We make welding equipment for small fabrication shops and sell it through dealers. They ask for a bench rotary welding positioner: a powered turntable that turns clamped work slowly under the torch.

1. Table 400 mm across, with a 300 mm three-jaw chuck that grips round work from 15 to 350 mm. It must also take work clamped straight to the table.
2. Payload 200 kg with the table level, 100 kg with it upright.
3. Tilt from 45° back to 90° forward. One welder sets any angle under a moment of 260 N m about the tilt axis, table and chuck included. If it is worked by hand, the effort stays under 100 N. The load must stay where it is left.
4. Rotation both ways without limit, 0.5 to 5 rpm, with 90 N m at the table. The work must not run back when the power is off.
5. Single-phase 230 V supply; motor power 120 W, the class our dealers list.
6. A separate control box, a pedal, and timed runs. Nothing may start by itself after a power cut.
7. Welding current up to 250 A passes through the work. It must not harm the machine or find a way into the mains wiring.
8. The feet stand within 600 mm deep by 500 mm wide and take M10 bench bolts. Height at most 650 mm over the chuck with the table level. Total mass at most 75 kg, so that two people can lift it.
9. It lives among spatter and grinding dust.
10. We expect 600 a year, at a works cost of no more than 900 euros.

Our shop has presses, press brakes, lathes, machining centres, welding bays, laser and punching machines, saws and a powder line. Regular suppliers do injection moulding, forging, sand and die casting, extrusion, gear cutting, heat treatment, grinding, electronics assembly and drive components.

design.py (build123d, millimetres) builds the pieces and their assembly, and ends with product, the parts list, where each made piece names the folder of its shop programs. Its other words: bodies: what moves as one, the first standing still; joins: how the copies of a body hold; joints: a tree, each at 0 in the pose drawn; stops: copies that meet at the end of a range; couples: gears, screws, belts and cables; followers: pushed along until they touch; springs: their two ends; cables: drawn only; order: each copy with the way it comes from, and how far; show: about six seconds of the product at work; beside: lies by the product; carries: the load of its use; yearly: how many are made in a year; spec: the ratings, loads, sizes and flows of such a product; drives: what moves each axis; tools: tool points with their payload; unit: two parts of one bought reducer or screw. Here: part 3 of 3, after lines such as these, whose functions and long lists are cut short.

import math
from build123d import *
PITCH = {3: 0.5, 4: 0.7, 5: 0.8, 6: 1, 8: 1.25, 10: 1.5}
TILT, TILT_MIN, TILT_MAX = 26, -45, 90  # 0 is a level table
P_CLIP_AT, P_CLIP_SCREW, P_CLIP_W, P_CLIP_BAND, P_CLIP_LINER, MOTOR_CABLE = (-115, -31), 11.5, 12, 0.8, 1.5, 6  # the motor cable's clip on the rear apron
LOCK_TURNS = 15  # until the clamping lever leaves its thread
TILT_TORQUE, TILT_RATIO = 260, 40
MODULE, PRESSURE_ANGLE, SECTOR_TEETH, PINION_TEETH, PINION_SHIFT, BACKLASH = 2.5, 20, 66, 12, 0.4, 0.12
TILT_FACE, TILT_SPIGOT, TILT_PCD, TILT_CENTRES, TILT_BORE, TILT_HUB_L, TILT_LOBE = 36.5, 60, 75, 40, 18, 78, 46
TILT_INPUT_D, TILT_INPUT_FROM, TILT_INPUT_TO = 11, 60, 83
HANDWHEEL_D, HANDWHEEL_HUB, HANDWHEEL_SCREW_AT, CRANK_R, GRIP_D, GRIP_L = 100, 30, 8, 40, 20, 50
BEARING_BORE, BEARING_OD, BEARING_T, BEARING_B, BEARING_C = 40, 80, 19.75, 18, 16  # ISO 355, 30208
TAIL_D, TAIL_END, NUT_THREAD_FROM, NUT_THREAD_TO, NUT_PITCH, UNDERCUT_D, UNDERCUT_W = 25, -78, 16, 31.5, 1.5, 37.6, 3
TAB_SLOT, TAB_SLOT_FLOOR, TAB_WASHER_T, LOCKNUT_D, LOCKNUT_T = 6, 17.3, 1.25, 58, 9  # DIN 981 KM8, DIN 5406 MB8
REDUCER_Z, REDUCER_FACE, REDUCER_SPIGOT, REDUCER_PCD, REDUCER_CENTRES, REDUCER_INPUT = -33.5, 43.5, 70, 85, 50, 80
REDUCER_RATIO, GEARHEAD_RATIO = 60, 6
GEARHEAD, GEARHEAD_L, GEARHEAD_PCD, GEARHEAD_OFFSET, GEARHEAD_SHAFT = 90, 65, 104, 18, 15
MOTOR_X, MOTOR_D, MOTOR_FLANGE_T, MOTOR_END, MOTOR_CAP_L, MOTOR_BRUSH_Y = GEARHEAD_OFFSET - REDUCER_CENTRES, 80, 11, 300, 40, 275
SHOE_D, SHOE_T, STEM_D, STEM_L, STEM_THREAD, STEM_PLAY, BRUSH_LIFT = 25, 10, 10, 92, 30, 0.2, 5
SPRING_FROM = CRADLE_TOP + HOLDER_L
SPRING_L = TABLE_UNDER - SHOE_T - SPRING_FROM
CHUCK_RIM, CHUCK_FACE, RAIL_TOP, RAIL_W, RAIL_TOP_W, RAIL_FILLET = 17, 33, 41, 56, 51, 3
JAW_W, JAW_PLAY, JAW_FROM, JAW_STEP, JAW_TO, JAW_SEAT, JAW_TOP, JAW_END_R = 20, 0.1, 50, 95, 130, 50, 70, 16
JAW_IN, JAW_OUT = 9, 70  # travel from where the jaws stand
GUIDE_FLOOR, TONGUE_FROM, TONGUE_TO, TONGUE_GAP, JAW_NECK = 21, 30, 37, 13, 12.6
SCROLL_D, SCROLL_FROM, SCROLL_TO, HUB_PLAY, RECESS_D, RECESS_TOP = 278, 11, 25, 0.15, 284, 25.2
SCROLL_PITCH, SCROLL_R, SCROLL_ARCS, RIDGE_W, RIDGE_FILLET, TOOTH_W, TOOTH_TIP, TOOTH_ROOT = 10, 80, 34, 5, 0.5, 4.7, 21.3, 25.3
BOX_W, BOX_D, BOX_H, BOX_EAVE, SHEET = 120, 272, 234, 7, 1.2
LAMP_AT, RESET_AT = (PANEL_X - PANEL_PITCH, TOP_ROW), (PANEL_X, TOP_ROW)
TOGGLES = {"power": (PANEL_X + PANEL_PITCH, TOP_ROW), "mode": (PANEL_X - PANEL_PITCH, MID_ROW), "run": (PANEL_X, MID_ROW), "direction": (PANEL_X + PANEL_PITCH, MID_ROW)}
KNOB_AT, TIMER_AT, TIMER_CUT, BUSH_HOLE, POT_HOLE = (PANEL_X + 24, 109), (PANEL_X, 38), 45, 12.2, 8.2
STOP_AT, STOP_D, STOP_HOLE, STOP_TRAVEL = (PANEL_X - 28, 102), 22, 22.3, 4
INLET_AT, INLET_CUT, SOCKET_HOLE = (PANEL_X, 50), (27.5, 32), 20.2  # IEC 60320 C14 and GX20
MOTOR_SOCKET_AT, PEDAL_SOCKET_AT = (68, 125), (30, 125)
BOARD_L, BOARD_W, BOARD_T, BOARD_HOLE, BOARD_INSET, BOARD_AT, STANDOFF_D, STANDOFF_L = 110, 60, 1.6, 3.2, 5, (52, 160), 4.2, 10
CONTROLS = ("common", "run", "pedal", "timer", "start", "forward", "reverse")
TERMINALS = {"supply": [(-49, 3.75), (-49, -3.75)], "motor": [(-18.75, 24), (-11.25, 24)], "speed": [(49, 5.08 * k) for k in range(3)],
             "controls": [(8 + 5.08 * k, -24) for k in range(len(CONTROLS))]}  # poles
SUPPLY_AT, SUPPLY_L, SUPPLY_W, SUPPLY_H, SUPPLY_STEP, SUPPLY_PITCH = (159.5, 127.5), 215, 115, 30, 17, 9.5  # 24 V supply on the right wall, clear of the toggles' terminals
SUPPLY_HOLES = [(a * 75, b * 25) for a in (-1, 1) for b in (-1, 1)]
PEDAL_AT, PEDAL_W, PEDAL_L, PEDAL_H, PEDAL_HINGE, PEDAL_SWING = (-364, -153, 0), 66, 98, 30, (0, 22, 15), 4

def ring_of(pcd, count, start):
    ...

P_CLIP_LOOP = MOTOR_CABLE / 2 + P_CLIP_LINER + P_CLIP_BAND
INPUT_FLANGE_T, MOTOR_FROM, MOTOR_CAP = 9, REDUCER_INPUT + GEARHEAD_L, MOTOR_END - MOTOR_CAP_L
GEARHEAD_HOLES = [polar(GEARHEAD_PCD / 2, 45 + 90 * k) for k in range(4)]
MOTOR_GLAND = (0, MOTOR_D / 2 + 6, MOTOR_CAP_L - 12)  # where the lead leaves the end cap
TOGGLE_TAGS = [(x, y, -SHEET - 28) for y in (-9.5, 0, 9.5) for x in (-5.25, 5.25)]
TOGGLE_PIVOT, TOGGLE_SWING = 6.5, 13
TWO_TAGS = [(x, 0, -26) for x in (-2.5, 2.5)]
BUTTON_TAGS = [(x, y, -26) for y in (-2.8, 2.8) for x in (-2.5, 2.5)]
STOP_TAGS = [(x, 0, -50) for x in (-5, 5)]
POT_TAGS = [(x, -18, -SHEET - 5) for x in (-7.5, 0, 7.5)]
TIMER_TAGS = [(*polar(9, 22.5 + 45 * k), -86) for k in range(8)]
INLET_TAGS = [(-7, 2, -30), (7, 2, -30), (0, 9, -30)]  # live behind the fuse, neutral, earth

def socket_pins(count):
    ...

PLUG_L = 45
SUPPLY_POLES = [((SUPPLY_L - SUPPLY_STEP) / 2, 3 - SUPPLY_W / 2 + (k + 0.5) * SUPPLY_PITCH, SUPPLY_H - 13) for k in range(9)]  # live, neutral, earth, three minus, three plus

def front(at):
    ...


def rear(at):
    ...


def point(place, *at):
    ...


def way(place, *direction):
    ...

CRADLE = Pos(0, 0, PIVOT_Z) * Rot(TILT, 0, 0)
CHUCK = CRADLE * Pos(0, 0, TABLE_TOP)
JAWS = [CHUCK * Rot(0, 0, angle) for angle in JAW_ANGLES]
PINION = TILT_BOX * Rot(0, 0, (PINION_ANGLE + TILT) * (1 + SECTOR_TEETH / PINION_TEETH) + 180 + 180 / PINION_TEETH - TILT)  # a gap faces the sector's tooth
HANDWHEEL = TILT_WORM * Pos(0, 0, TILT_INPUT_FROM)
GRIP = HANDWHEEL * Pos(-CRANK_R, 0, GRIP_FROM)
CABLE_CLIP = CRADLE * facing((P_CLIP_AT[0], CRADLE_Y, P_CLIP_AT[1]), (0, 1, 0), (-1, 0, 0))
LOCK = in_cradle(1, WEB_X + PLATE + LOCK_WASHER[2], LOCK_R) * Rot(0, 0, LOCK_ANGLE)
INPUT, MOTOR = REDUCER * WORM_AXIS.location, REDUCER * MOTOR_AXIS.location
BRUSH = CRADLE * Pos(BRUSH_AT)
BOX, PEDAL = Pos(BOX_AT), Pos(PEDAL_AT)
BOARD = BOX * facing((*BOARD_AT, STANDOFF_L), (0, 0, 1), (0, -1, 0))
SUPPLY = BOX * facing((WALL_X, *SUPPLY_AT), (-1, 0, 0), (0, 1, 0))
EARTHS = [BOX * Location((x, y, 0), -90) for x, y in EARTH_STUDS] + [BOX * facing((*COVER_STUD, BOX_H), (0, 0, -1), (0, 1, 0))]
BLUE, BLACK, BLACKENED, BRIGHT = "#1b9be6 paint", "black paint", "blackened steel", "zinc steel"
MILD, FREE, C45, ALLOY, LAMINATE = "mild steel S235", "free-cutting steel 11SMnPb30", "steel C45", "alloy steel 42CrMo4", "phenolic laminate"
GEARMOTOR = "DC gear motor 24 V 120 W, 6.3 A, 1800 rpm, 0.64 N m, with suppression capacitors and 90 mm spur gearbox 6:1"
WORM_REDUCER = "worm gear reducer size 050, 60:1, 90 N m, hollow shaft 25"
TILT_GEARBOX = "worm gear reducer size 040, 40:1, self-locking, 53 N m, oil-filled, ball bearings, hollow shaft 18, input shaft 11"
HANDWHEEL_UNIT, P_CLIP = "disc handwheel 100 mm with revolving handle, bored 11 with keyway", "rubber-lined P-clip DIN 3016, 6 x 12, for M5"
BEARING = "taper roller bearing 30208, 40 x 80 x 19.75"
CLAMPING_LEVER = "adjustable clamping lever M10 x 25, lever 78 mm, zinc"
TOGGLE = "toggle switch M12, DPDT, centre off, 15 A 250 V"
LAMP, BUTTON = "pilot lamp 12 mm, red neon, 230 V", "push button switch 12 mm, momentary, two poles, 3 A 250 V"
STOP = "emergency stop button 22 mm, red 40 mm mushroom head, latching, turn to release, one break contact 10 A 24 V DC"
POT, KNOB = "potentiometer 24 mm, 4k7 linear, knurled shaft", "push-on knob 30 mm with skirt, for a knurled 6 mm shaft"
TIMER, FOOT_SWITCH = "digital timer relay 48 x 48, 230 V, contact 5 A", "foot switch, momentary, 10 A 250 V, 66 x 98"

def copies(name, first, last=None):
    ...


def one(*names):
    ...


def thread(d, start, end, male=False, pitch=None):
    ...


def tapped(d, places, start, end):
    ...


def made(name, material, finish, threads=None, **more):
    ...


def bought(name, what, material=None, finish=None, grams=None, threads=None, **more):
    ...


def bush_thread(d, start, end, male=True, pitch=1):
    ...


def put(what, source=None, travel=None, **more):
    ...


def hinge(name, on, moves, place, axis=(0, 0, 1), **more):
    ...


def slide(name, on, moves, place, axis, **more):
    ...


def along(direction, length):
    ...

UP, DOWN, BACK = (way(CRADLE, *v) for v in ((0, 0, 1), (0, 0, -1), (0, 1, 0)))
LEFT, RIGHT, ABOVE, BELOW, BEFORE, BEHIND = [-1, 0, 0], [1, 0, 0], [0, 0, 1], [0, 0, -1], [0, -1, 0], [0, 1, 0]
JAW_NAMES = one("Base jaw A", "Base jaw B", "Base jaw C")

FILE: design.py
REDUCER_PARTS = one("Reducer case", "Reducer wheel", "Reducer worm") + copies("Reducer wheel bearing", 2) + copies("Reducer seal", 2) + copies("Reducer worm bearing", 2)
MOTOR_PARTS = one("Gearhead", "Gearhead shaft", "Motor stator", "Motor rotor", "Motor end cap") + copies("Motor brush", 2)
TILT_BOX_PARTS = one("Tilt gearbox", "Tilt gearbox wheel", "Tilt gearbox worm")
INTO_BOX = [along(BEHIND, 60), along(LEFT, 130)]
TIMER_PARTS = one("Timer", "Timer display", "Timer keys", "Timer window")


def side_frame(k, upright):
    return [put(f"Foot-{k}"), put(upright, ABOVE, 30), put(copies("Foot pad", 2 * k - 1, 2 * k), BELOW, 20), put(copies("Bench bush", 2 * k - 1, 2 * k), ABOVE, 40)]


def pivot(k, side):
    return [put(f"Pivot pin-{k}", side, 60), put(copies("Pivot washer", 4 * k - 3, 4 * k), side, 20), put(copies("Pivot screw", 4 * k - 3, 4 * k), side, 35)]


def tag(at, tags, k, place=front):
    """A lead's end on a terminal behind a panel. An end is its points, from the terminal outward."""
    return [["frame", point(place(at), *tags[k]), way(place(at), 0, 0, -1)]]


def terminal(name, k):
    """A lead's end in pole k of a screw terminal on the speed board: it leaves by the mouth and rises."""
    (u, v), (du, dv) = TERMINALS[name][k], {"supply": (-1, 0), "motor": (0, 1), "speed": (1, 0), "controls": (0, -1)}[name]
    return [["frame", point(BOARD, u + 4 * du, v + 4 * dv, BOARD_T + 4), way(BOARD, du, dv, 0)], ["frame", point(BOARD, u + 13 * du, v + 13 * dv, 22), ABOVE],
            ["frame", point(BOARD, u + 4 * du, v - 10 * dv, 56), ABOVE]]


def control(name):
    return terminal("controls", CONTROLS.index(name))


def pole(k):
    return [["frame", point(SUPPLY, *SUPPLY_POLES[k]), way(SUPPLY, 0, 0, 1)], ["frame", point(SUPPLY, SUPPLY_POLES[k][0] - 14, SUPPLY_POLES[k][1], SUPPLY_H + 14), BEFORE]]


def lead(start, end, colour, d=1.8):
    return {"d": d, "finish": f"{colour} plastic", "through": start + [[body, at, [-v for v in heading]] for body, at, heading in end[::-1]]}


def toggle(name, k):
    return tag(TOGGLES[name], TOGGLE_TAGS, k)


def timer(k):
    return tag(TIMER_AT, TIMER_TAGS, k)


def button(k):
    return tag(RESET_AT, BUTTON_TAGS, k)


def motor_pin(k):
    return tag(MOTOR_SOCKET_AT, socket_pins(3), k, rear)


def pedal_pin(k):
    return tag(PEDAL_SOCKET_AT, socket_pins(2), k, rear)


def inlet(k):
    return tag(INLET_AT, INLET_TAGS, k, rear)


def earth(k):
    return [["frame", point(EARTHS[k], 0, 16.5, SHEET + 2), RIGHT], ["frame", point(EARTHS[k], 0, 28, 22), way(EARTHS[k], 0, 0, 1)]]


TILT_TURNS = TILT_RATIO * SECTOR_TEETH / PINION_TEETH
COVER_SLACK = [["frame", point(BOX, 20, 130, 120), BELOW]]  # the cover can be laid beside the box with its earth wire on

product = {
    "name": "Rotary welding positioner",
    "yearly": 600,
    "pieces": {
        **made("Foot", MILD, BLUE), **made("Foot pad", LAMINATE, "black plastic"), **made("Bench bush", LAMINATE, "black plastic"), **made("Left upright", MILD, BLUE), **made("Right upright", MILD, BLUE),
        **made("Tie rod", FREE, BLACKENED), **made("Box peg", LAMINATE, "black plastic"),
        **made("Pivot pin", C45, BLACKENED), **made("Pivot boss", MILD, BLUE),
        **made("Cradle", MILD, BLACK), **made("Left cheek", MILD, BLACK), **made("Right cheek", MILD, BLACK), **made("Cradle hub", MILD, BLACK), **made("Lock boss", MILD, BLACK),
        **made("Tilt sector", ALLOY, BLACKENED), **made("Tilt pinion", ALLOY, BLACKENED), **made("Cradle bridge", MILD, BLACK),
        **made("Bearing housing", MILD, BLACKENED), **made("Reducer flange", "aluminium 6061-T6", "aluminium"), **made("Spindle", C45, BLACKENED), **made("Table", MILD, "bright steel"),
        **made("Brush holder", LAMINATE, "black plastic"), **made("Brush shoe", "copper", "copper"), **made("Brush spring", "stainless steel 304", "stainless steel"),
        **made("Chuck body", "cast iron", "#0b6b55 paint"), **made("Scroll", C45, BLACKENED), **made("Chuck lever", MILD, BLACKENED), **made("Claw", C45, BLACKENED),
        **made("Base jaw A", C45, BLACKENED), **made("Base jaw B", C45, BLACKENED), **made("Base jaw C", C45, BLACKENED),
        **made("Box chassis", "steel DC01", BLUE), **made("Box cover", "steel DC01", BLUE), **made("Speed board", "FR4", "green"),
        **bought("Inner rod washer", "ISO7089 M10", finish=BRIGHT), **bought("Rod washer", "ISO7089 M10", finish=BRIGHT), **bought("Rod screw", "ISO4762 M10x25", finish=BLACKENED),
        **bought("Peg screw", "ISO4762 M6x16", finish=BLACKENED), **bought("Pivot washer", "ISO7089 M8", finish=BRIGHT), **bought("Pivot screw", "ISO4762 M8x30", finish=BRIGHT),
        **bought("Housing screw", "ISO4762 M8x30"), **bought("Reducer screw", "ISO4762 M8x20"), **bought("Motor screw", "ISO4762 M6x85"),
        **bought("Gearbox screw, thread lock", "ISO4762 M6x20", finish=BLACKENED), **bought("Handwheel screw, thread lock", "ISO4026 M5x8"), **bought("Clip screw", "ISO4762 M5x8"),
        **bought("Return nut", "ISO4032 M10", finish=BRIGHT), **bought("Table screw, thread lock", "ISO4762 M8x12", finish=BRIGHT),
        **bought("Chuck screw", "ISO4762 M8x35", finish=BRIGHT), **bought("Lever screw, thread lock", "ISO10642 M6x14"), **bought("Claw screw", "ISO4762 M6x25", finish=BRIGHT),
        **bought("Cover screw", "ISO7045 M3x6", finish=BRIGHT), **bought("Board screw", "ISO7045 M3x6"), **bought("Handle screw", "ISO4762 M6x20", finish=BRIGHT), **bought("Handle nut", "ISO7040 M6"),
        **bought("Cover nut", "CLINCH M3"), **bought("Standoff", "STANDOFF M3x10"), **bought("Earth stud", "STUD M4x12"), **bought("Earth nut", "ISO4032 M4"), **bought("Rubber foot", "FOOT 12x3"),
        **bought("Power supply", "enclosed power supply 24 V 200 W, 8.8 A, full load to 50 C, 215 x 115 x 30", "aluminium", "aluminium", 660, tapped(4, SUPPLY_HOLES, 0, 4)), **bought("Supply screw", "ISO7045 M4x5", finish=BRIGHT),
        **bought("Earth tag", "ring terminal M4 for the earth wires", "copper", "tinned", 1), **bought("Earth washer", "spring lock washer M4, DIN 127 B, 4.1 x 7.6 x 0.9", "spring steel", BRIGHT, 0.2),
        **bought("Sector pin", "spring pin ISO 8752 8 x 24", "spring steel", BLACKENED, 5.5), **bought("Pinion key", "parallel key DIN6885 A 6 x 6 x 50, steel C45", C45, "bright steel", 14),
        **bought("Pinion circlip", "external circlip DIN 471 18 x 1.2", "spring steel", BLACKENED, 1.2),
        **bought("Cable clip", P_CLIP, "steel", BRIGHT, 4), **bought("Cable clip liner", P_CLIP, "rubber EPDM", "black rubber", 1),
        **bought("Pivot bush", "flanged solid bronze bush ISO 4379 30 x 38 x 30, flange 46 x 4", "phosphor bronze", "bronze", 130),
        **bought("Lock washer", "large washer ISO 7093 M10", "steel", BLACKENED, 12),
        **bought("Clamping lever stud", CLAMPING_LEVER, "steel", BLACKENED, 40, [thread(10, (0, 0, 0), (0, 0, -25), True)]), **bought("Clamping lever", CLAMPING_LEVER, "zinc", BLACK, 100),
        **bought("Handwheel", HANDWHEEL_UNIT, "aluminium A380", BLACK, 220, [thread(5, (HANDWHEEL_HUB / 2, 0, HANDWHEEL_SCREW_AT), (TILT_INPUT_D / 2 + 1.8, 0, HANDWHEEL_SCREW_AT))]),
        **bought("Handwheel grip", HANDWHEEL_UNIT, "PA6", "black plastic", 12),
        **bought("Tilt gearbox", TILT_GEARBOX, "aluminium A380", BLACK, 1500, tapped(6, ring_of(TILT_PCD, 4, 45), TILT_FACE, TILT_FACE - 12)),
        **bought("Tilt gearbox wheel", TILT_GEARBOX, "phosphor bronze", "bronze", 600), **bought("Tilt gearbox worm", TILT_GEARBOX, "case-hardening steel 16MnCr5", "ground steel", 200),
        **bought("Bearing cup", BEARING, "bearing steel 100Cr6", "ground steel", 139), **bought("Bearing cone", BEARING, "bearing steel 100Cr6", "ground steel", 281),
        **bought("Spindle seal", "rotary shaft seal 60 x 80 x 8, type A, nbr", "rubber NBR", "black rubber", 39),
        **bought("Tab washer", "tab washer DIN 5406 MB8", "steel", "steel", 12),
        **bought("Locknut", "shaft locknut DIN 981 KM8, M40 x 1.5", "steel", "steel", 85, bush_thread(BEARING_BORE, 0, LOCKNUT_T, False, NUT_PITCH)),
        **bought("Spindle key", "parallel key DIN6885 A 8 x 7 x 50, steel C45", C45, "bright steel", 21),
        **bought("Reducer case", WORM_REDUCER, "aluminium A380", "aluminium", 1500, tapped(8, ring_of(REDUCER_PCD, 4, 45), REDUCER_FACE, REDUCER_FACE - 16)
                 + [thread(6, (MOTOR_X + x, REDUCER_INPUT, z), (MOTOR_X + x, REDUCER_INPUT - INPUT_FLANGE_T, z)) for x, z in GEARHEAD_HOLES]),
        **bought("Reducer wheel", WORM_REDUCER, "phosphor bronze", "bronze", 1050), **bought("Reducer worm", WORM_REDUCER, "case-hardening steel 16MnCr5", "ground steel", 380),
        **bought("Reducer wheel bearing", WORM_REDUCER, "bearing steel 100Cr6", "ground steel", 190), **bought("Reducer worm bearing", WORM_REDUCER, "bearing steel 100Cr6", "ground steel", 80),
        **bought("Reducer seal", WORM_REDUCER, "rubber NBR", "black rubber", 20),
        **bought("Gearhead", GEARMOTOR, "aluminium A380", "dark grey paint", 1150), **bought("Gearhead shaft", GEARMOTOR, "steel", "ground steel", 250),
        **bought("Motor stator", GEARMOTOR, "steel", "#2c3e55 paint", 1500), **bought("Motor rotor", GEARMOTOR, "steel", "copper", 1050),
        **bought("Motor end cap", GEARMOTOR, "aluminium A380", "aluminium", 220), **bought("Motor brush", GEARMOTOR, "bakelite", "black plastic", 8),
        **bought("Oiler", "press-in ball oiler 10 mm", "brass", "brass", 3), **bought("Scroll circlip", "external circlip DIN 471 150 x 4", "spring steel", BLACKENED, 125),
        **bought("Carrying handle", "bridge handle, holes 120 mm apart", "PA6-GF30", "black plastic", 55),
        **bought("Toggle switch", TOGGLE, "bakelite", "black plastic", 15), **bought("Toggle bush", TOGGLE, "brass", "chrome", 7, bush_thread(12, -SHEET, 12 - SHEET)), **bought("Toggle lever", TOGGLE, "brass", "chrome", 5),
        **bought("Panel nut", "panel nut M12 x 1", "brass", "chrome", 2, bush_thread(12, 0, 2.5, False)),
        **bought("Pilot lamp", LAMP, "PC", "black plastic", 4, bush_thread(12, 0, -12)), **bought("Pilot lamp lens", LAMP, "PC", "#d3202a plastic", 1),
        **bought("Reset switch", BUTTON, "PA6", "black plastic", 5, bush_thread(12, 0, -12)), **bought("Reset button", BUTTON, "PA6", "#14903c plastic", 1),
        **bought("Stop switch", STOP, "PA6", "#f2b90c plastic", 30, bush_thread(STOP_D, 0, -12)), **bought("Stop button", STOP, "PA6", "#d3202a plastic", 18),
        **bought("Stop nut", "panel nut M22 x 1", "zinc", "nickel", 8, bush_thread(STOP_D, 0, 4, False)),
        **bought("Potentiometer", POT, "steel", BRIGHT, 14, bush_thread(8, -SHEET, 6 - SHEET, pitch=0.75)), **bought("Potentiometer shaft", POT, "aluminium", "aluminium", 2),
        **bought("Potentiometer nut", "panel nut M8 x 0.75", "brass", "chrome", 1, bush_thread(8, 0, 2, False, 0.75)),
        **bought("Speed knob", KNOB, "ABS", "black plastic", 7), **bought("Speed knob cap", KNOB, "aluminium", "aluminium", 0.4),
        **bought("Timer", TIMER, "ABS V0", "light grey plastic", 130), **bought("Timer display", TIMER, "acrylic", "#6b2226 plastic", 1), **bought("Timer keys", TIMER, "ABS", "grey plastic", 2),
        **bought("Timer window", TIMER, "PC", "clear", 10),
        **bought("Mains inlet", "IEC appliance inlet C14, 10 A, with fuse 3 A slow, snap-in, 1.2 mm panel", "PA6", "black plastic", 17),
        **bought("Motor socket", "round panel socket M20, male, 3 pins, 250 V, 10 A", "zinc", "nickel", 16, bush_thread(20, -SHEET, 11)),
        **bought("Pedal socket", "round panel socket M20, male, 2 pins, 250 V, 10 A", "zinc", "nickel", 16, bush_thread(20, -SHEET, 11)),
        **bought("Socket nut", "panel nut M20 x 1", "zinc", "nickel", 4, bush_thread(20, 0, 3, False)),
        **bought("Motor plug", "round cable plug M20, female, 3 contacts, 250 V, 10 A", "zinc", "nickel", 41, bush_thread(20, 4, 11, False)),
        **bought("Pedal plug", "round cable plug M20, female, 2 contacts, 250 V, 10 A", "zinc", "nickel", 41, bush_thread(20, 4, 11, False)),
        **bought("Foot switch base", FOOT_SWITCH, "steel", BLACK, 110), **bought("Foot switch pedal", FOOT_SWITCH, "steel", BLACK, 70),
    },
    "bodies": {
        "frame": one("Left upright", "Right upright") + copies("Foot", 2),
        "cradle": one("Cradle", "Left cheek", "Right cheek", "Cradle bridge", "Lock boss", "Lock washer", "Bearing housing", "Spindle seal", "Reducer flange", "Reducer case", "Gearhead", "Motor stator",
                      "Motor end cap", "Tilt gearbox", "Cable clip", "Cable clip liner", "Clip screw", "Brush holder", "Brush spring")
        + [copy for name in ("Cradle hub", "Pivot bush", "Bearing cup", "Reducer wheel bearing", "Reducer seal", "Reducer worm bearing", "Motor brush") for copy in copies(name, 2)]
        + [copy for name in ("Housing screw", "Reducer screw", "Motor screw", "Gearbox screw, thread lock") for copy in copies(name, 4)],
        "table": one("Table", "Spindle", "Tab washer", "Locknut", "Spindle key", "Reducer wheel", "Chuck body", "Oiler", "Scroll circlip") + copies("Bearing cone", 2) + copies("Table screw, thread lock", 4) + copies("Chuck screw", 3),
        "reducer worm": one("Reducer worm", "Gearhead shaft"),
        "motor rotor": one("Motor rotor"),
        "tilt pinion": one("Tilt pinion", "Pinion key", "Pinion circlip", "Tilt gearbox wheel"),
        "handwheel": one("Handwheel", "Handwheel screw, thread lock", "Tilt gearbox worm"),
        "grip": one("Handwheel grip"),
        "lock lever": one("Clamping lever", "Clamping lever stud"),
        "return brush": one("Brush shoe") + copies("Return nut", 2),
        "scroll": one("Scroll") + copies("Chuck lever", 2) + copies("Lever screw, thread lock", 4),
        **{f"jaw {k}": [jaw, f"Claw-{k}", *copies("Claw screw", 2 * k - 1, 2 * k)] for k, jaw in enumerate(JAW_NAMES, 1)},
        **{f"{name} toggle": [f"Toggle lever-{k}"] for k, name in enumerate(TOGGLES, 1)},
        "reset button": one("Reset button"),
        "stop button": one("Stop button"),
        "speed knob": one("Speed knob", "Speed knob cap", "Potentiometer shaft"),
        "pedal": one("Foot switch pedal"),
    },
    "joins": [  # the welds are MIG fillets
        *[[f"{piece}-{k}", f"Foot-{(k + 1) // 2}", how] for piece, how in (("Foot pad", "glue"), ("Bench bush", "press")) for k in range(1, 5)], ["Left upright-1", "Foot-1", "weld"], ["Right upright-1", "Foot-2", "weld"],
        ["Left cheek-1", "Cradle-1", "weld"], ["Right cheek-1", "Cradle-1", "weld"], ["Cradle hub-1", "Left cheek-1", "weld"], ["Cradle hub-2", "Right cheek-1", "weld"], ["Lock boss-1", "Right cheek-1", "weld"],
        ["Cradle bridge-1", "Cradle-1", "weld"], ["Cradle bridge-1", "Right cheek-1", "weld"],
        *[[f"Pivot bush-{k}", f"Cradle hub-{k}", "press"] for k in (1, 2)],
        *[[copy, piece, "press"] for copy in copies("Sector pin", 2) for piece in one("Tilt sector", "Right upright")], ["Pinion key-1", "Tilt pinion-1", "press"],
        *[[f"Bearing cup-{k}", "Bearing housing-1", "press"] for k in (1, 2)], *[[f"Bearing cone-{k}", "Spindle-1", "press"] for k in (1, 2)], ["Spindle seal-1", "Bearing housing-1", "press"], ["Spindle key-1", "Spindle-1", "press"],
        ["Brush holder-1", "Cradle-1", "press"], ["Oiler-1", "Chuck body-1", "press"],
        ["Scroll circlip-1", "Chuck body-1", "snap"], ["Pinion circlip-1", "Tilt pinion-1", "snap"],  # spread with pliers and let into their grooves
        *[[copy, "Box chassis-1", "press"] for copy in copies("Standoff", 4) + copies("Cover nut", 6) + copies("Earth stud", 2)], ["Earth stud-3", "Box cover-1", "press"],  # self-clinching
        *[[copy, "Box chassis-1", "glue"] for copy in copies("Rubber foot", 4)],  # self-adhesive
        ["Timer-1", "Box chassis-1", "snap"],  # by a ratchet frame that is pushed on from behind
        ["Mains inlet-1", "Box chassis-1", "snap"], ["Speed knob-1", "Potentiometer shaft-1", "press"],
    ],

    "joints": [
        # The self-locking worm carries the load on the tilt; the clamping lever takes up its backlash and keeps it from creeping
        hinge("tilt", "frame", "cradle", CRADLE, (1, 0, 0), range=[TILT_MIN - TILT, TILT_MAX - TILT], after={"lock": 45}, holds_by=["Lock washer-1", "Right upright-1"]),
        hinge("rotation", "cradle", "table", CHUCK),
        hinge("reducer worm", "cradle", "reducer worm", INPUT),
        hinge("motor rotor", "cradle", "motor rotor", MOTOR * Pos(0, 0, MOTOR_FROM)),
        hinge("tilt pinion", "cradle", "tilt pinion", PINION),
        hinge("handwheel", "cradle", "handwheel", HANDWHEEL, range=[TILT_TURNS * (limit - TILT) for limit in (TILT_MIN, TILT_MAX)]),
        hinge("grip", "handwheel", "grip", GRIP),
        {**hinge("lock", "cradle", "lock lever", LOCK, range=[0, 360 * LOCK_TURNS], comes_out=True), "type": "screw", "pitch": PITCH[10]},
        slide("return brush", "cradle", "return brush", BRUSH * Pos(0, 0, SPRING_FROM), (0, 0, 1), range=[0, BRUSH_LIFT]),
        # The scroll has no outer stop: turned on past this range it lets the jaws out one by one
        hinge("scroll", "table", "scroll", CHUCK * Pos(0, 0, SCROLL_FROM), range=[-360 * JAW_OUT / SCROLL_PITCH, 360 * JAW_IN / SCROLL_PITCH]),
        *[slide(f"jaw {k}", "table", f"jaw {k}", place * Pos(JAW_STEP, 0, TONGUE_TO), (1, 0, 0), range=[-JAW_IN, JAW_OUT], comes_out=True) for k, place in enumerate(JAWS, 1)],
        # The toggles' detents, the stop button's latch, the potentiometer's stops and the return springs of button and pedal are inside the bought units
        *[hinge(f"{name} toggle", "frame", f"{name} toggle", front(at) * Pos(0, 0, TOGGLE_PIVOT), (1, 0, 0), range=[-TOGGLE_SWING, TOGGLE_SWING], holds_by=[f"Toggle lever-{k}", f"Toggle bush-{k}"])
          for k, (name, at) in enumerate(TOGGLES.items(), 1)],
        slide("reset button", "frame", "reset button", front(RESET_AT), (0, 0, -1), range=[0, 2], holds_by="hand"),
        slide("stop button", "frame", "stop button", front(STOP_AT), (0, 0, -1), range=[0, STOP_TRAVEL], holds_by=one("Stop button", "Stop switch")),
        hinge("speed knob", "frame", "speed knob", front(KNOB_AT), range=[-150, 150], holds_by=one("Potentiometer shaft", "Potentiometer")),
        hinge("pedal", "frame", "pedal", PEDAL * Pos(PEDAL_HINGE), (1, 0, 0), range=[0, PEDAL_SWING], holds_by="hand"),
    ],
    "stops": [{"joint": "tilt", "at": limit - TILT, "between": one("Lock boss", "Tilt sector")} for limit in (TILT_MIN, TILT_MAX)],
    "couples": [
        {"follows": "reducer worm", "drive": "rotation", "ratio": REDUCER_RATIO, "between": one("Reducer worm", "Reducer wheel"), "unit": True},
        {"follows": "motor rotor", "drive": "reducer worm", "ratio": -GEARHEAD_RATIO, "between": one("Motor rotor", "Gearhead shaft"), "unit": True},
        {"follows": "tilt pinion", "drive": "handwheel", "ratio": 1 / TILT_RATIO, "between": one("Tilt gearbox wheel", "Tilt gearbox worm"), "unit": True},
        {"follows": "tilt", "drive": "tilt pinion", "ratio": PINION_TEETH / SECTOR_TEETH, "between": one("Tilt sector", "Tilt pinion")},
        *[{"follows": f"jaw {k}", "drive": "scroll", "ratio": -SCROLL_PITCH / 360, "between": [jaw, "Scroll-1"]} for k, jaw in enumerate(JAW_NAMES, 1)],
    ],
    "followers": [{"joint": "return brush", "between": one("Brush shoe", "Table"), "toward": 1}],
    "springs": [{"copy": "Brush spring-1", "from": ["cradle", point(BRUSH, 0, 0, SPRING_FROM)], "to": ["return brush", point(BRUSH, 0, 0, SPRING_FROM + SPRING_L)]}],
    # 0.64 N m x 6 x 0.81 x 60 x 0.5 gives 93 N m at the table, and 115 N m at the 7.8 A to which the board limits the motor
    "drives": [{"joint": "rotation", "by": one("Motor stator", "Motor rotor"), "rated": 90, "peak": 115, "speed": 30}],
    "tools": [{"on": "Chuck body-1", "at": point(CHUCK, 0, 0, RAIL_TOP), "payload_kg": 200}],  # with the table level; upright it is rated at 100 kg
    # Rails: mains 230 V, 3 A, from the fused inlet through the power toggle to the 24 V supply, the pilot lamp and the timer.
    #   24 V, 8.8 A, from that supply through the latching stop button and a 12 A fuse to the board; the supply is trimmed to 25.5 V. Control 5 V, 20 mA, from the board's regulator.
    # Motor: 6.3 A, from the board's bridge, which holds the set speed and limits it to 7.8 A, through pins 2 and 3 of the motor socket and the 6 mm cable; pin 1 only tells its plug from the pedal's.
    #   The cable runs along the motor to a clip near the tilt axis, and lies in a loop behind the box that feeds the whole tilt.
    # Earth: the inlet has a stud of its own in the chassis; the supply and the cover are wired to a second. The machine carries only the supply's isolated 24 V
    #   and is kept off that earth, by the laminate pegs, foot pads and bench bushes too, so that welding current has no way into the mains wiring.
    # Controls, all 5 V from the board's common: the run toggle is the everyday stop; open, it puts the bridge's driver to sleep and cuts the mode toggle's feed.
    #   The mode toggle chooses the pedal (its 4 mm lead and socket) or the timer's contact. The green button restarts the timer with one pole and starts the board with the other.
    #   The direction toggle and the speed knob only signal. After a power cut, or once the stop button is released, nothing turns until pedal or green button is pressed anew. There is no brake or encoder.
    # Leads end on the bare tags and on the timer's pins; their sleeved push-on terminals, the timer's socket, the cable ties, the plug-in mains cord and the keyholes' rubber plugs are left out
    "cables": [
        {"d": MOTOR_CABLE, "finish": "black rubber", "through": [
            ["frame", point(rear(MOTOR_SOCKET_AT), 0, 0, PLUG_L - 8), BEHIND], ["frame", [-425, 390, 60], [0.2, 0.6, -0.8]], ["frame", [-380, 490, 3], [0.6, 0.8, 0]], ["frame", [-305, 470, 3], [0.2, -1, 0]],
            ["frame", [-285, 335, 125], [0.2, -0.7, 0.7]], ["frame", [-237, 220, 218], [0.35, -0.65, 0.65]], ["frame", [-180, 140, 318], [0.5, -0.55, 0.65]],
            *[["cradle", point(CABLE_CLIP, s * P_CLIP_W, P_CLIP_SCREW, P_CLIP_LOOP), RIGHT] for s in (1, -1)],
            *[["cradle", point(MOTOR, -GEARHEAD / 2 - MOTOR_CABLE, y, z), BACK] for y, z in ((-10, 115), (0, MOTOR_FROM + 40))],
            ["cradle", point(MOTOR * Pos(0, 0, MOTOR_CAP), -25, MOTOR_GLAND[1] + 22, -15), way(MOTOR, 0.5, 0.3, 0.8)],
            ["cradle", point(MOTOR * Pos(0, 0, MOTOR_CAP), *MOTOR_GLAND), UP]]},
        {"d": 4, "finish": "black rubber", "through": [["frame", point(rear(PEDAL_SOCKET_AT), 0, 0, PLUG_L - 8), BEHIND], ["frame", [-420, 350, 40], [0.6, 0, -0.8]], ["frame", [-345, 250, 2], BEFORE],
                                                       ["frame", [-330, 60, 2], BEFORE], ["frame", point(PEDAL, 0, PEDAL_L / 2, 8), BEFORE]]},
        lead(inlet(0), toggle("power", 2), "brown"), lead(inlet(1), toggle("power", 3), "blue"), lead(inlet(2), earth(0), "green"), lead(earth(2) + COVER_SLACK, earth(1), "green"),
        lead(toggle("power", 4), pole(0), "brown"), lead(toggle("power", 5), pole(1), "blue"), lead(pole(2), earth(1), "green"),
        lead(pole(8), tag(STOP_AT, STOP_TAGS, 1), "red", 2.6), lead(tag(STOP_AT, STOP_TAGS, 0), terminal("supply", 0), "red", 2.6), lead(pole(5), terminal("supply", 1), "black", 2.6),
        lead(toggle("power", 4), tag(LAMP_AT, TWO_TAGS, 0), "brown"), lead(toggle("power", 5), tag(LAMP_AT, TWO_TAGS, 1), "blue"),
        lead(pole(0), timer(1), "brown"), lead(pole(1), timer(6), "blue"),
        lead(terminal("motor", 0), motor_pin(1), "red", 2.6), lead(terminal("motor", 1), motor_pin(2), "black", 2.6),
        *[lead(tag(KNOB_AT, POT_TAGS, k), terminal("speed", k), "yellow", 1.3) for k in range(3)],
        *[lead(start, end, "white", 1.3) for start, end in (
            (control("common"), toggle("run", 2)), (toggle("run", 2), toggle("direction", 2)), (toggle("run", 4), toggle("mode", 2)), (toggle("run", 4), button(2)),
            (toggle("mode", 4), pedal_pin(0)), (toggle("mode", 0), timer(4)))],
        *[lead(end, control(name), "grey", 1.3) for name, end in zip(CONTROLS[1:], (toggle("run", 4), pedal_pin(1), timer(7), button(3), toggle("direction", 4), toggle("direction", 0)))],
        lead(button(0), timer(0), "orange", 1.3), lead(button(1), timer(3), "orange", 1.3),
    ],
    "order": [
        *side_frame(2, "Right upright-1"), put("Tilt sector-1", LEFT, 20), put(copies("Sector pin", 2), RIGHT, 30), *pivot(2, RIGHT),
        {"group": "left side", "steps": [*side_frame(1, "Left upright-1"), put("Pivot boss-1", RIGHT, 20), *pivot(1, LEFT)]},
        {"group": "cradle", "steps": [
            put("Cradle-1"), put("Left cheek-1", DOWN, 90), put("Cradle hub-1", LEFT, 30), put("Right cheek-1", RIGHT, 20), put(["Cradle hub-2", "Lock boss-1"], RIGHT, 30), put("Cradle bridge-1", BACK, 30),
            put("Pivot bush-1", LEFT, 40), put("Pivot bush-2", RIGHT, 40),
            put(TILT_BOX_PARTS, path=[along(LEFT, 4), along(BACK, 120)]), put(copies("Gearbox screw, thread lock", 4), RIGHT, 30),
            {"group": "pinion", "steps": [put("Tilt pinion-1"), put("Pinion key-1", way(PINION, 1, 0, 0), 15)]},
            put("@pinion", RIGHT, 100), put("Pinion circlip-1", path=[along(LEFT, 5), along(DOWN, 70)]),
            put(one("Handwheel", "Handwheel grip"), BACK, 30), put("Handwheel screw, thread lock-1", RIGHT, 15)]},
        put("@cradle", LEFT, 40),
        put(copies("Inner rod washer", 4, 6), LEFT, 10), put(copies("Tie rod", 3), LEFT, 20), put(copies("Rod washer", 4, 6), RIGHT, 20), put(copies("Rod screw", 4, 6), RIGHT, 40),
        put(copies("Inner rod washer", 3), LEFT, 10), put("@left side", LEFT, 40), put(copies("Rod washer", 3), LEFT, 20), put(copies("Rod screw", 3), LEFT, 40),
        put(copies("Box peg", 3), LEFT, 20), put(copies("Peg screw", 3), RIGHT, 25),
        put("Lock washer-1", RIGHT, 30), put(one("Clamping lever stud", "Clamping lever"), RIGHT, 50),
        {"group": "spindle", "steps": [  # a tube backs the upper cone from below while the spindle is pressed through it
            put("Bearing housing-1"), put(["Bearing cup-2", "Bearing cone-2"], UP, 40), put("Spindle seal-1", UP, 20), put("Spindle-1", UP, 180),
            put(["Bearing cup-1", "Bearing cone-1"], DOWN, 135), put("Tab washer-1", DOWN, 120), put("Locknut-1", DOWN, 120), put("Spindle key-1", RIGHT, 20)]},
        put("@spindle", UP, 130),
        {"group": "reducer", "steps": [put(REDUCER_PARTS), put("Reducer flange-1", UP, 20), put(copies("Reducer screw", 4), UP, 40)]},
        put("@reducer", path=[along(DOWN, 135), along(BACK, 250)]), put(copies("Housing screw", 4), UP, 70),
        put(MOTOR_PARTS, BACK, 60), put(copies("Motor screw", 4), BACK, 110), put(one("Cable clip", "Cable clip liner"), BACK, 20), put("Clip screw-1", BACK, 20),
        put("Brush holder-1", UP, 20), put("Brush spring-1", UP, 10), put("Brush shoe-1", UP, 100), put("Return nut-1", DOWN, 40), put("Return nut-2", DOWN, 30),
        put("Table-1", UP, 30), put(copies("Table screw, thread lock", 4), UP, 30),
        {"group": "chuck", "steps": [  # in the shop the jaws go in last, and the scroll winds them in one after the other
            put("Chuck body-1"), put("Oiler-1", UP, 20),
            *[step for k, (jaw, place) in enumerate(zip(JAW_NAMES, JAWS), 1) for step in (put(jaw, way(place, 1, 0, 0), 110), put(f"Claw-{k}", UP, 60), put(copies("Claw screw", 2 * k - 1, 2 * k), UP, 40))],
            put("Scroll-1", DOWN, 40), put("Scroll circlip-1", DOWN, 20), put(copies("Chuck lever", 2), DOWN, 20), put(copies("Lever screw, thread lock", 4), DOWN, 25)]},
        put("@chuck", UP, 30), put(copies("Chuck screw", 3), UP, 90),
        {"group": "control box", "steps": [
            put("Box chassis-1"), put(copies("Standoff", 4) + copies("Earth stud", 2), BELOW, 20), put(copies("Cover nut", 4), RIGHT, 10), put(copies("Cover nut", 5, 6), BELOW, 10),
            put(copies("Rubber foot", 4), BELOW, 10), *[put(copies(f"Earth {part}", 2), ABOVE, 20) for part in ("tag", "washer", "nut")],
            *[put([f"Toggle {part}-{k}" for part in ("switch", "bush", "lever")], path=INTO_BOX) for k in range(1, 5)], put(copies("Panel nut", 4), BEFORE, 35),
            put(one("Pilot lamp", "Pilot lamp lens"), BEFORE, 40), put(one("Reset switch", "Reset button"), BEFORE, 40), put(copies("Panel nut", 5, 6), BEHIND, 35),
            put(one("Potentiometer", "Potentiometer shaft"), path=INTO_BOX), put("Potentiometer nut-1", BEFORE, 25), put(one("Speed knob", "Speed knob cap"), BEFORE, 25),
            put(TIMER_PARTS, BEFORE, 100), put("Mains inlet-1", BEHIND, 40), put(one("Motor socket", "Pedal socket"), BEFORE, 25), put(copies("Socket nut", 2), BEHIND, 20),
            put("Speed board-1", path=[along(ABOVE, 5), along(LEFT, 110)]), put(copies("Board screw", 4), ABOVE, 240), put("Power supply-1", path=[along(BEFORE, 16), along(LEFT, 130)]), put(copies("Supply screw", 4), RIGHT, 15),
            put(one("Stop switch", "Stop button"), BEFORE, 60), put("Stop nut-1", BEHIND, 60),  # after the supply, which needs this room on its way in
            {"group": "cover", "steps": [
                put("Box cover-1"), put("Earth stud-3", ABOVE, 20), *[put(f"Earth {part}-3", BELOW, 20) for part in ("tag", "washer", "nut")],
                put("Carrying handle-1", ABOVE, 20), put(copies("Handle screw", 2), ABOVE, 50), put(copies("Handle nut", 2), BELOW, 20)]},
            put("@cover", path=[along(ABOVE, 16), along(LEFT, 140)]), put(copies("Cover screw", 4), LEFT, 15), put(copies("Cover screw", 5, 6), ABOVE, 15)]},
        put("@control box", LEFT, 60), put(one("Motor plug", "Pedal plug"), BEHIND, 30), put(one("Foot switch base", "Foot switch pedal"), ABOVE, 40),
    ],
    "show": [
        {"move": {"scroll": -720}, "seconds": 1.2},
        {"move": {"lock": 60}, "seconds": 0.3},
        {"move": {"handwheel": TILT_TURNS * (TILT_MAX - TILT)}, "seconds": 1.4},
        {"move": {"lock": 0, "pedal": PEDAL_SWING, "speed knob": -90}, "seconds": 0.3},
        {"move": {"rotation": 180}, "seconds": 1.5, "steady": True},
        {"move": {"lock": 60}, "seconds": 0.2},
        {"move": {"handwheel": -TILT_TURNS * TILT, "rotation": 360, "scroll": 0}, "seconds": 2},
    ],
    "beside": one("Box chassis"),
    "carries": [{"on": ["Chuck body-1"], "newtons": 1960}],
    "spec": {"grams": 64600, "volts": 230, "watts": 120, "size": [None, None, 580], "loads": [{"joint": "tilt", "newton_metres": TILT_TORQUE}],  # the watts are the motor's; the box draws about 180
             "work": [{"drive": "scroll", "by": "arm", "out": "jaw 1", "travel": JAW_IN + JAW_OUT, "newtons": 1300},
                      {"drive": "handwheel", "by": "hand", "out": "tilt", "travel": TILT_MAX - TILT_MIN, "newtons": 1000 * TILT_TORQUE}]},
}
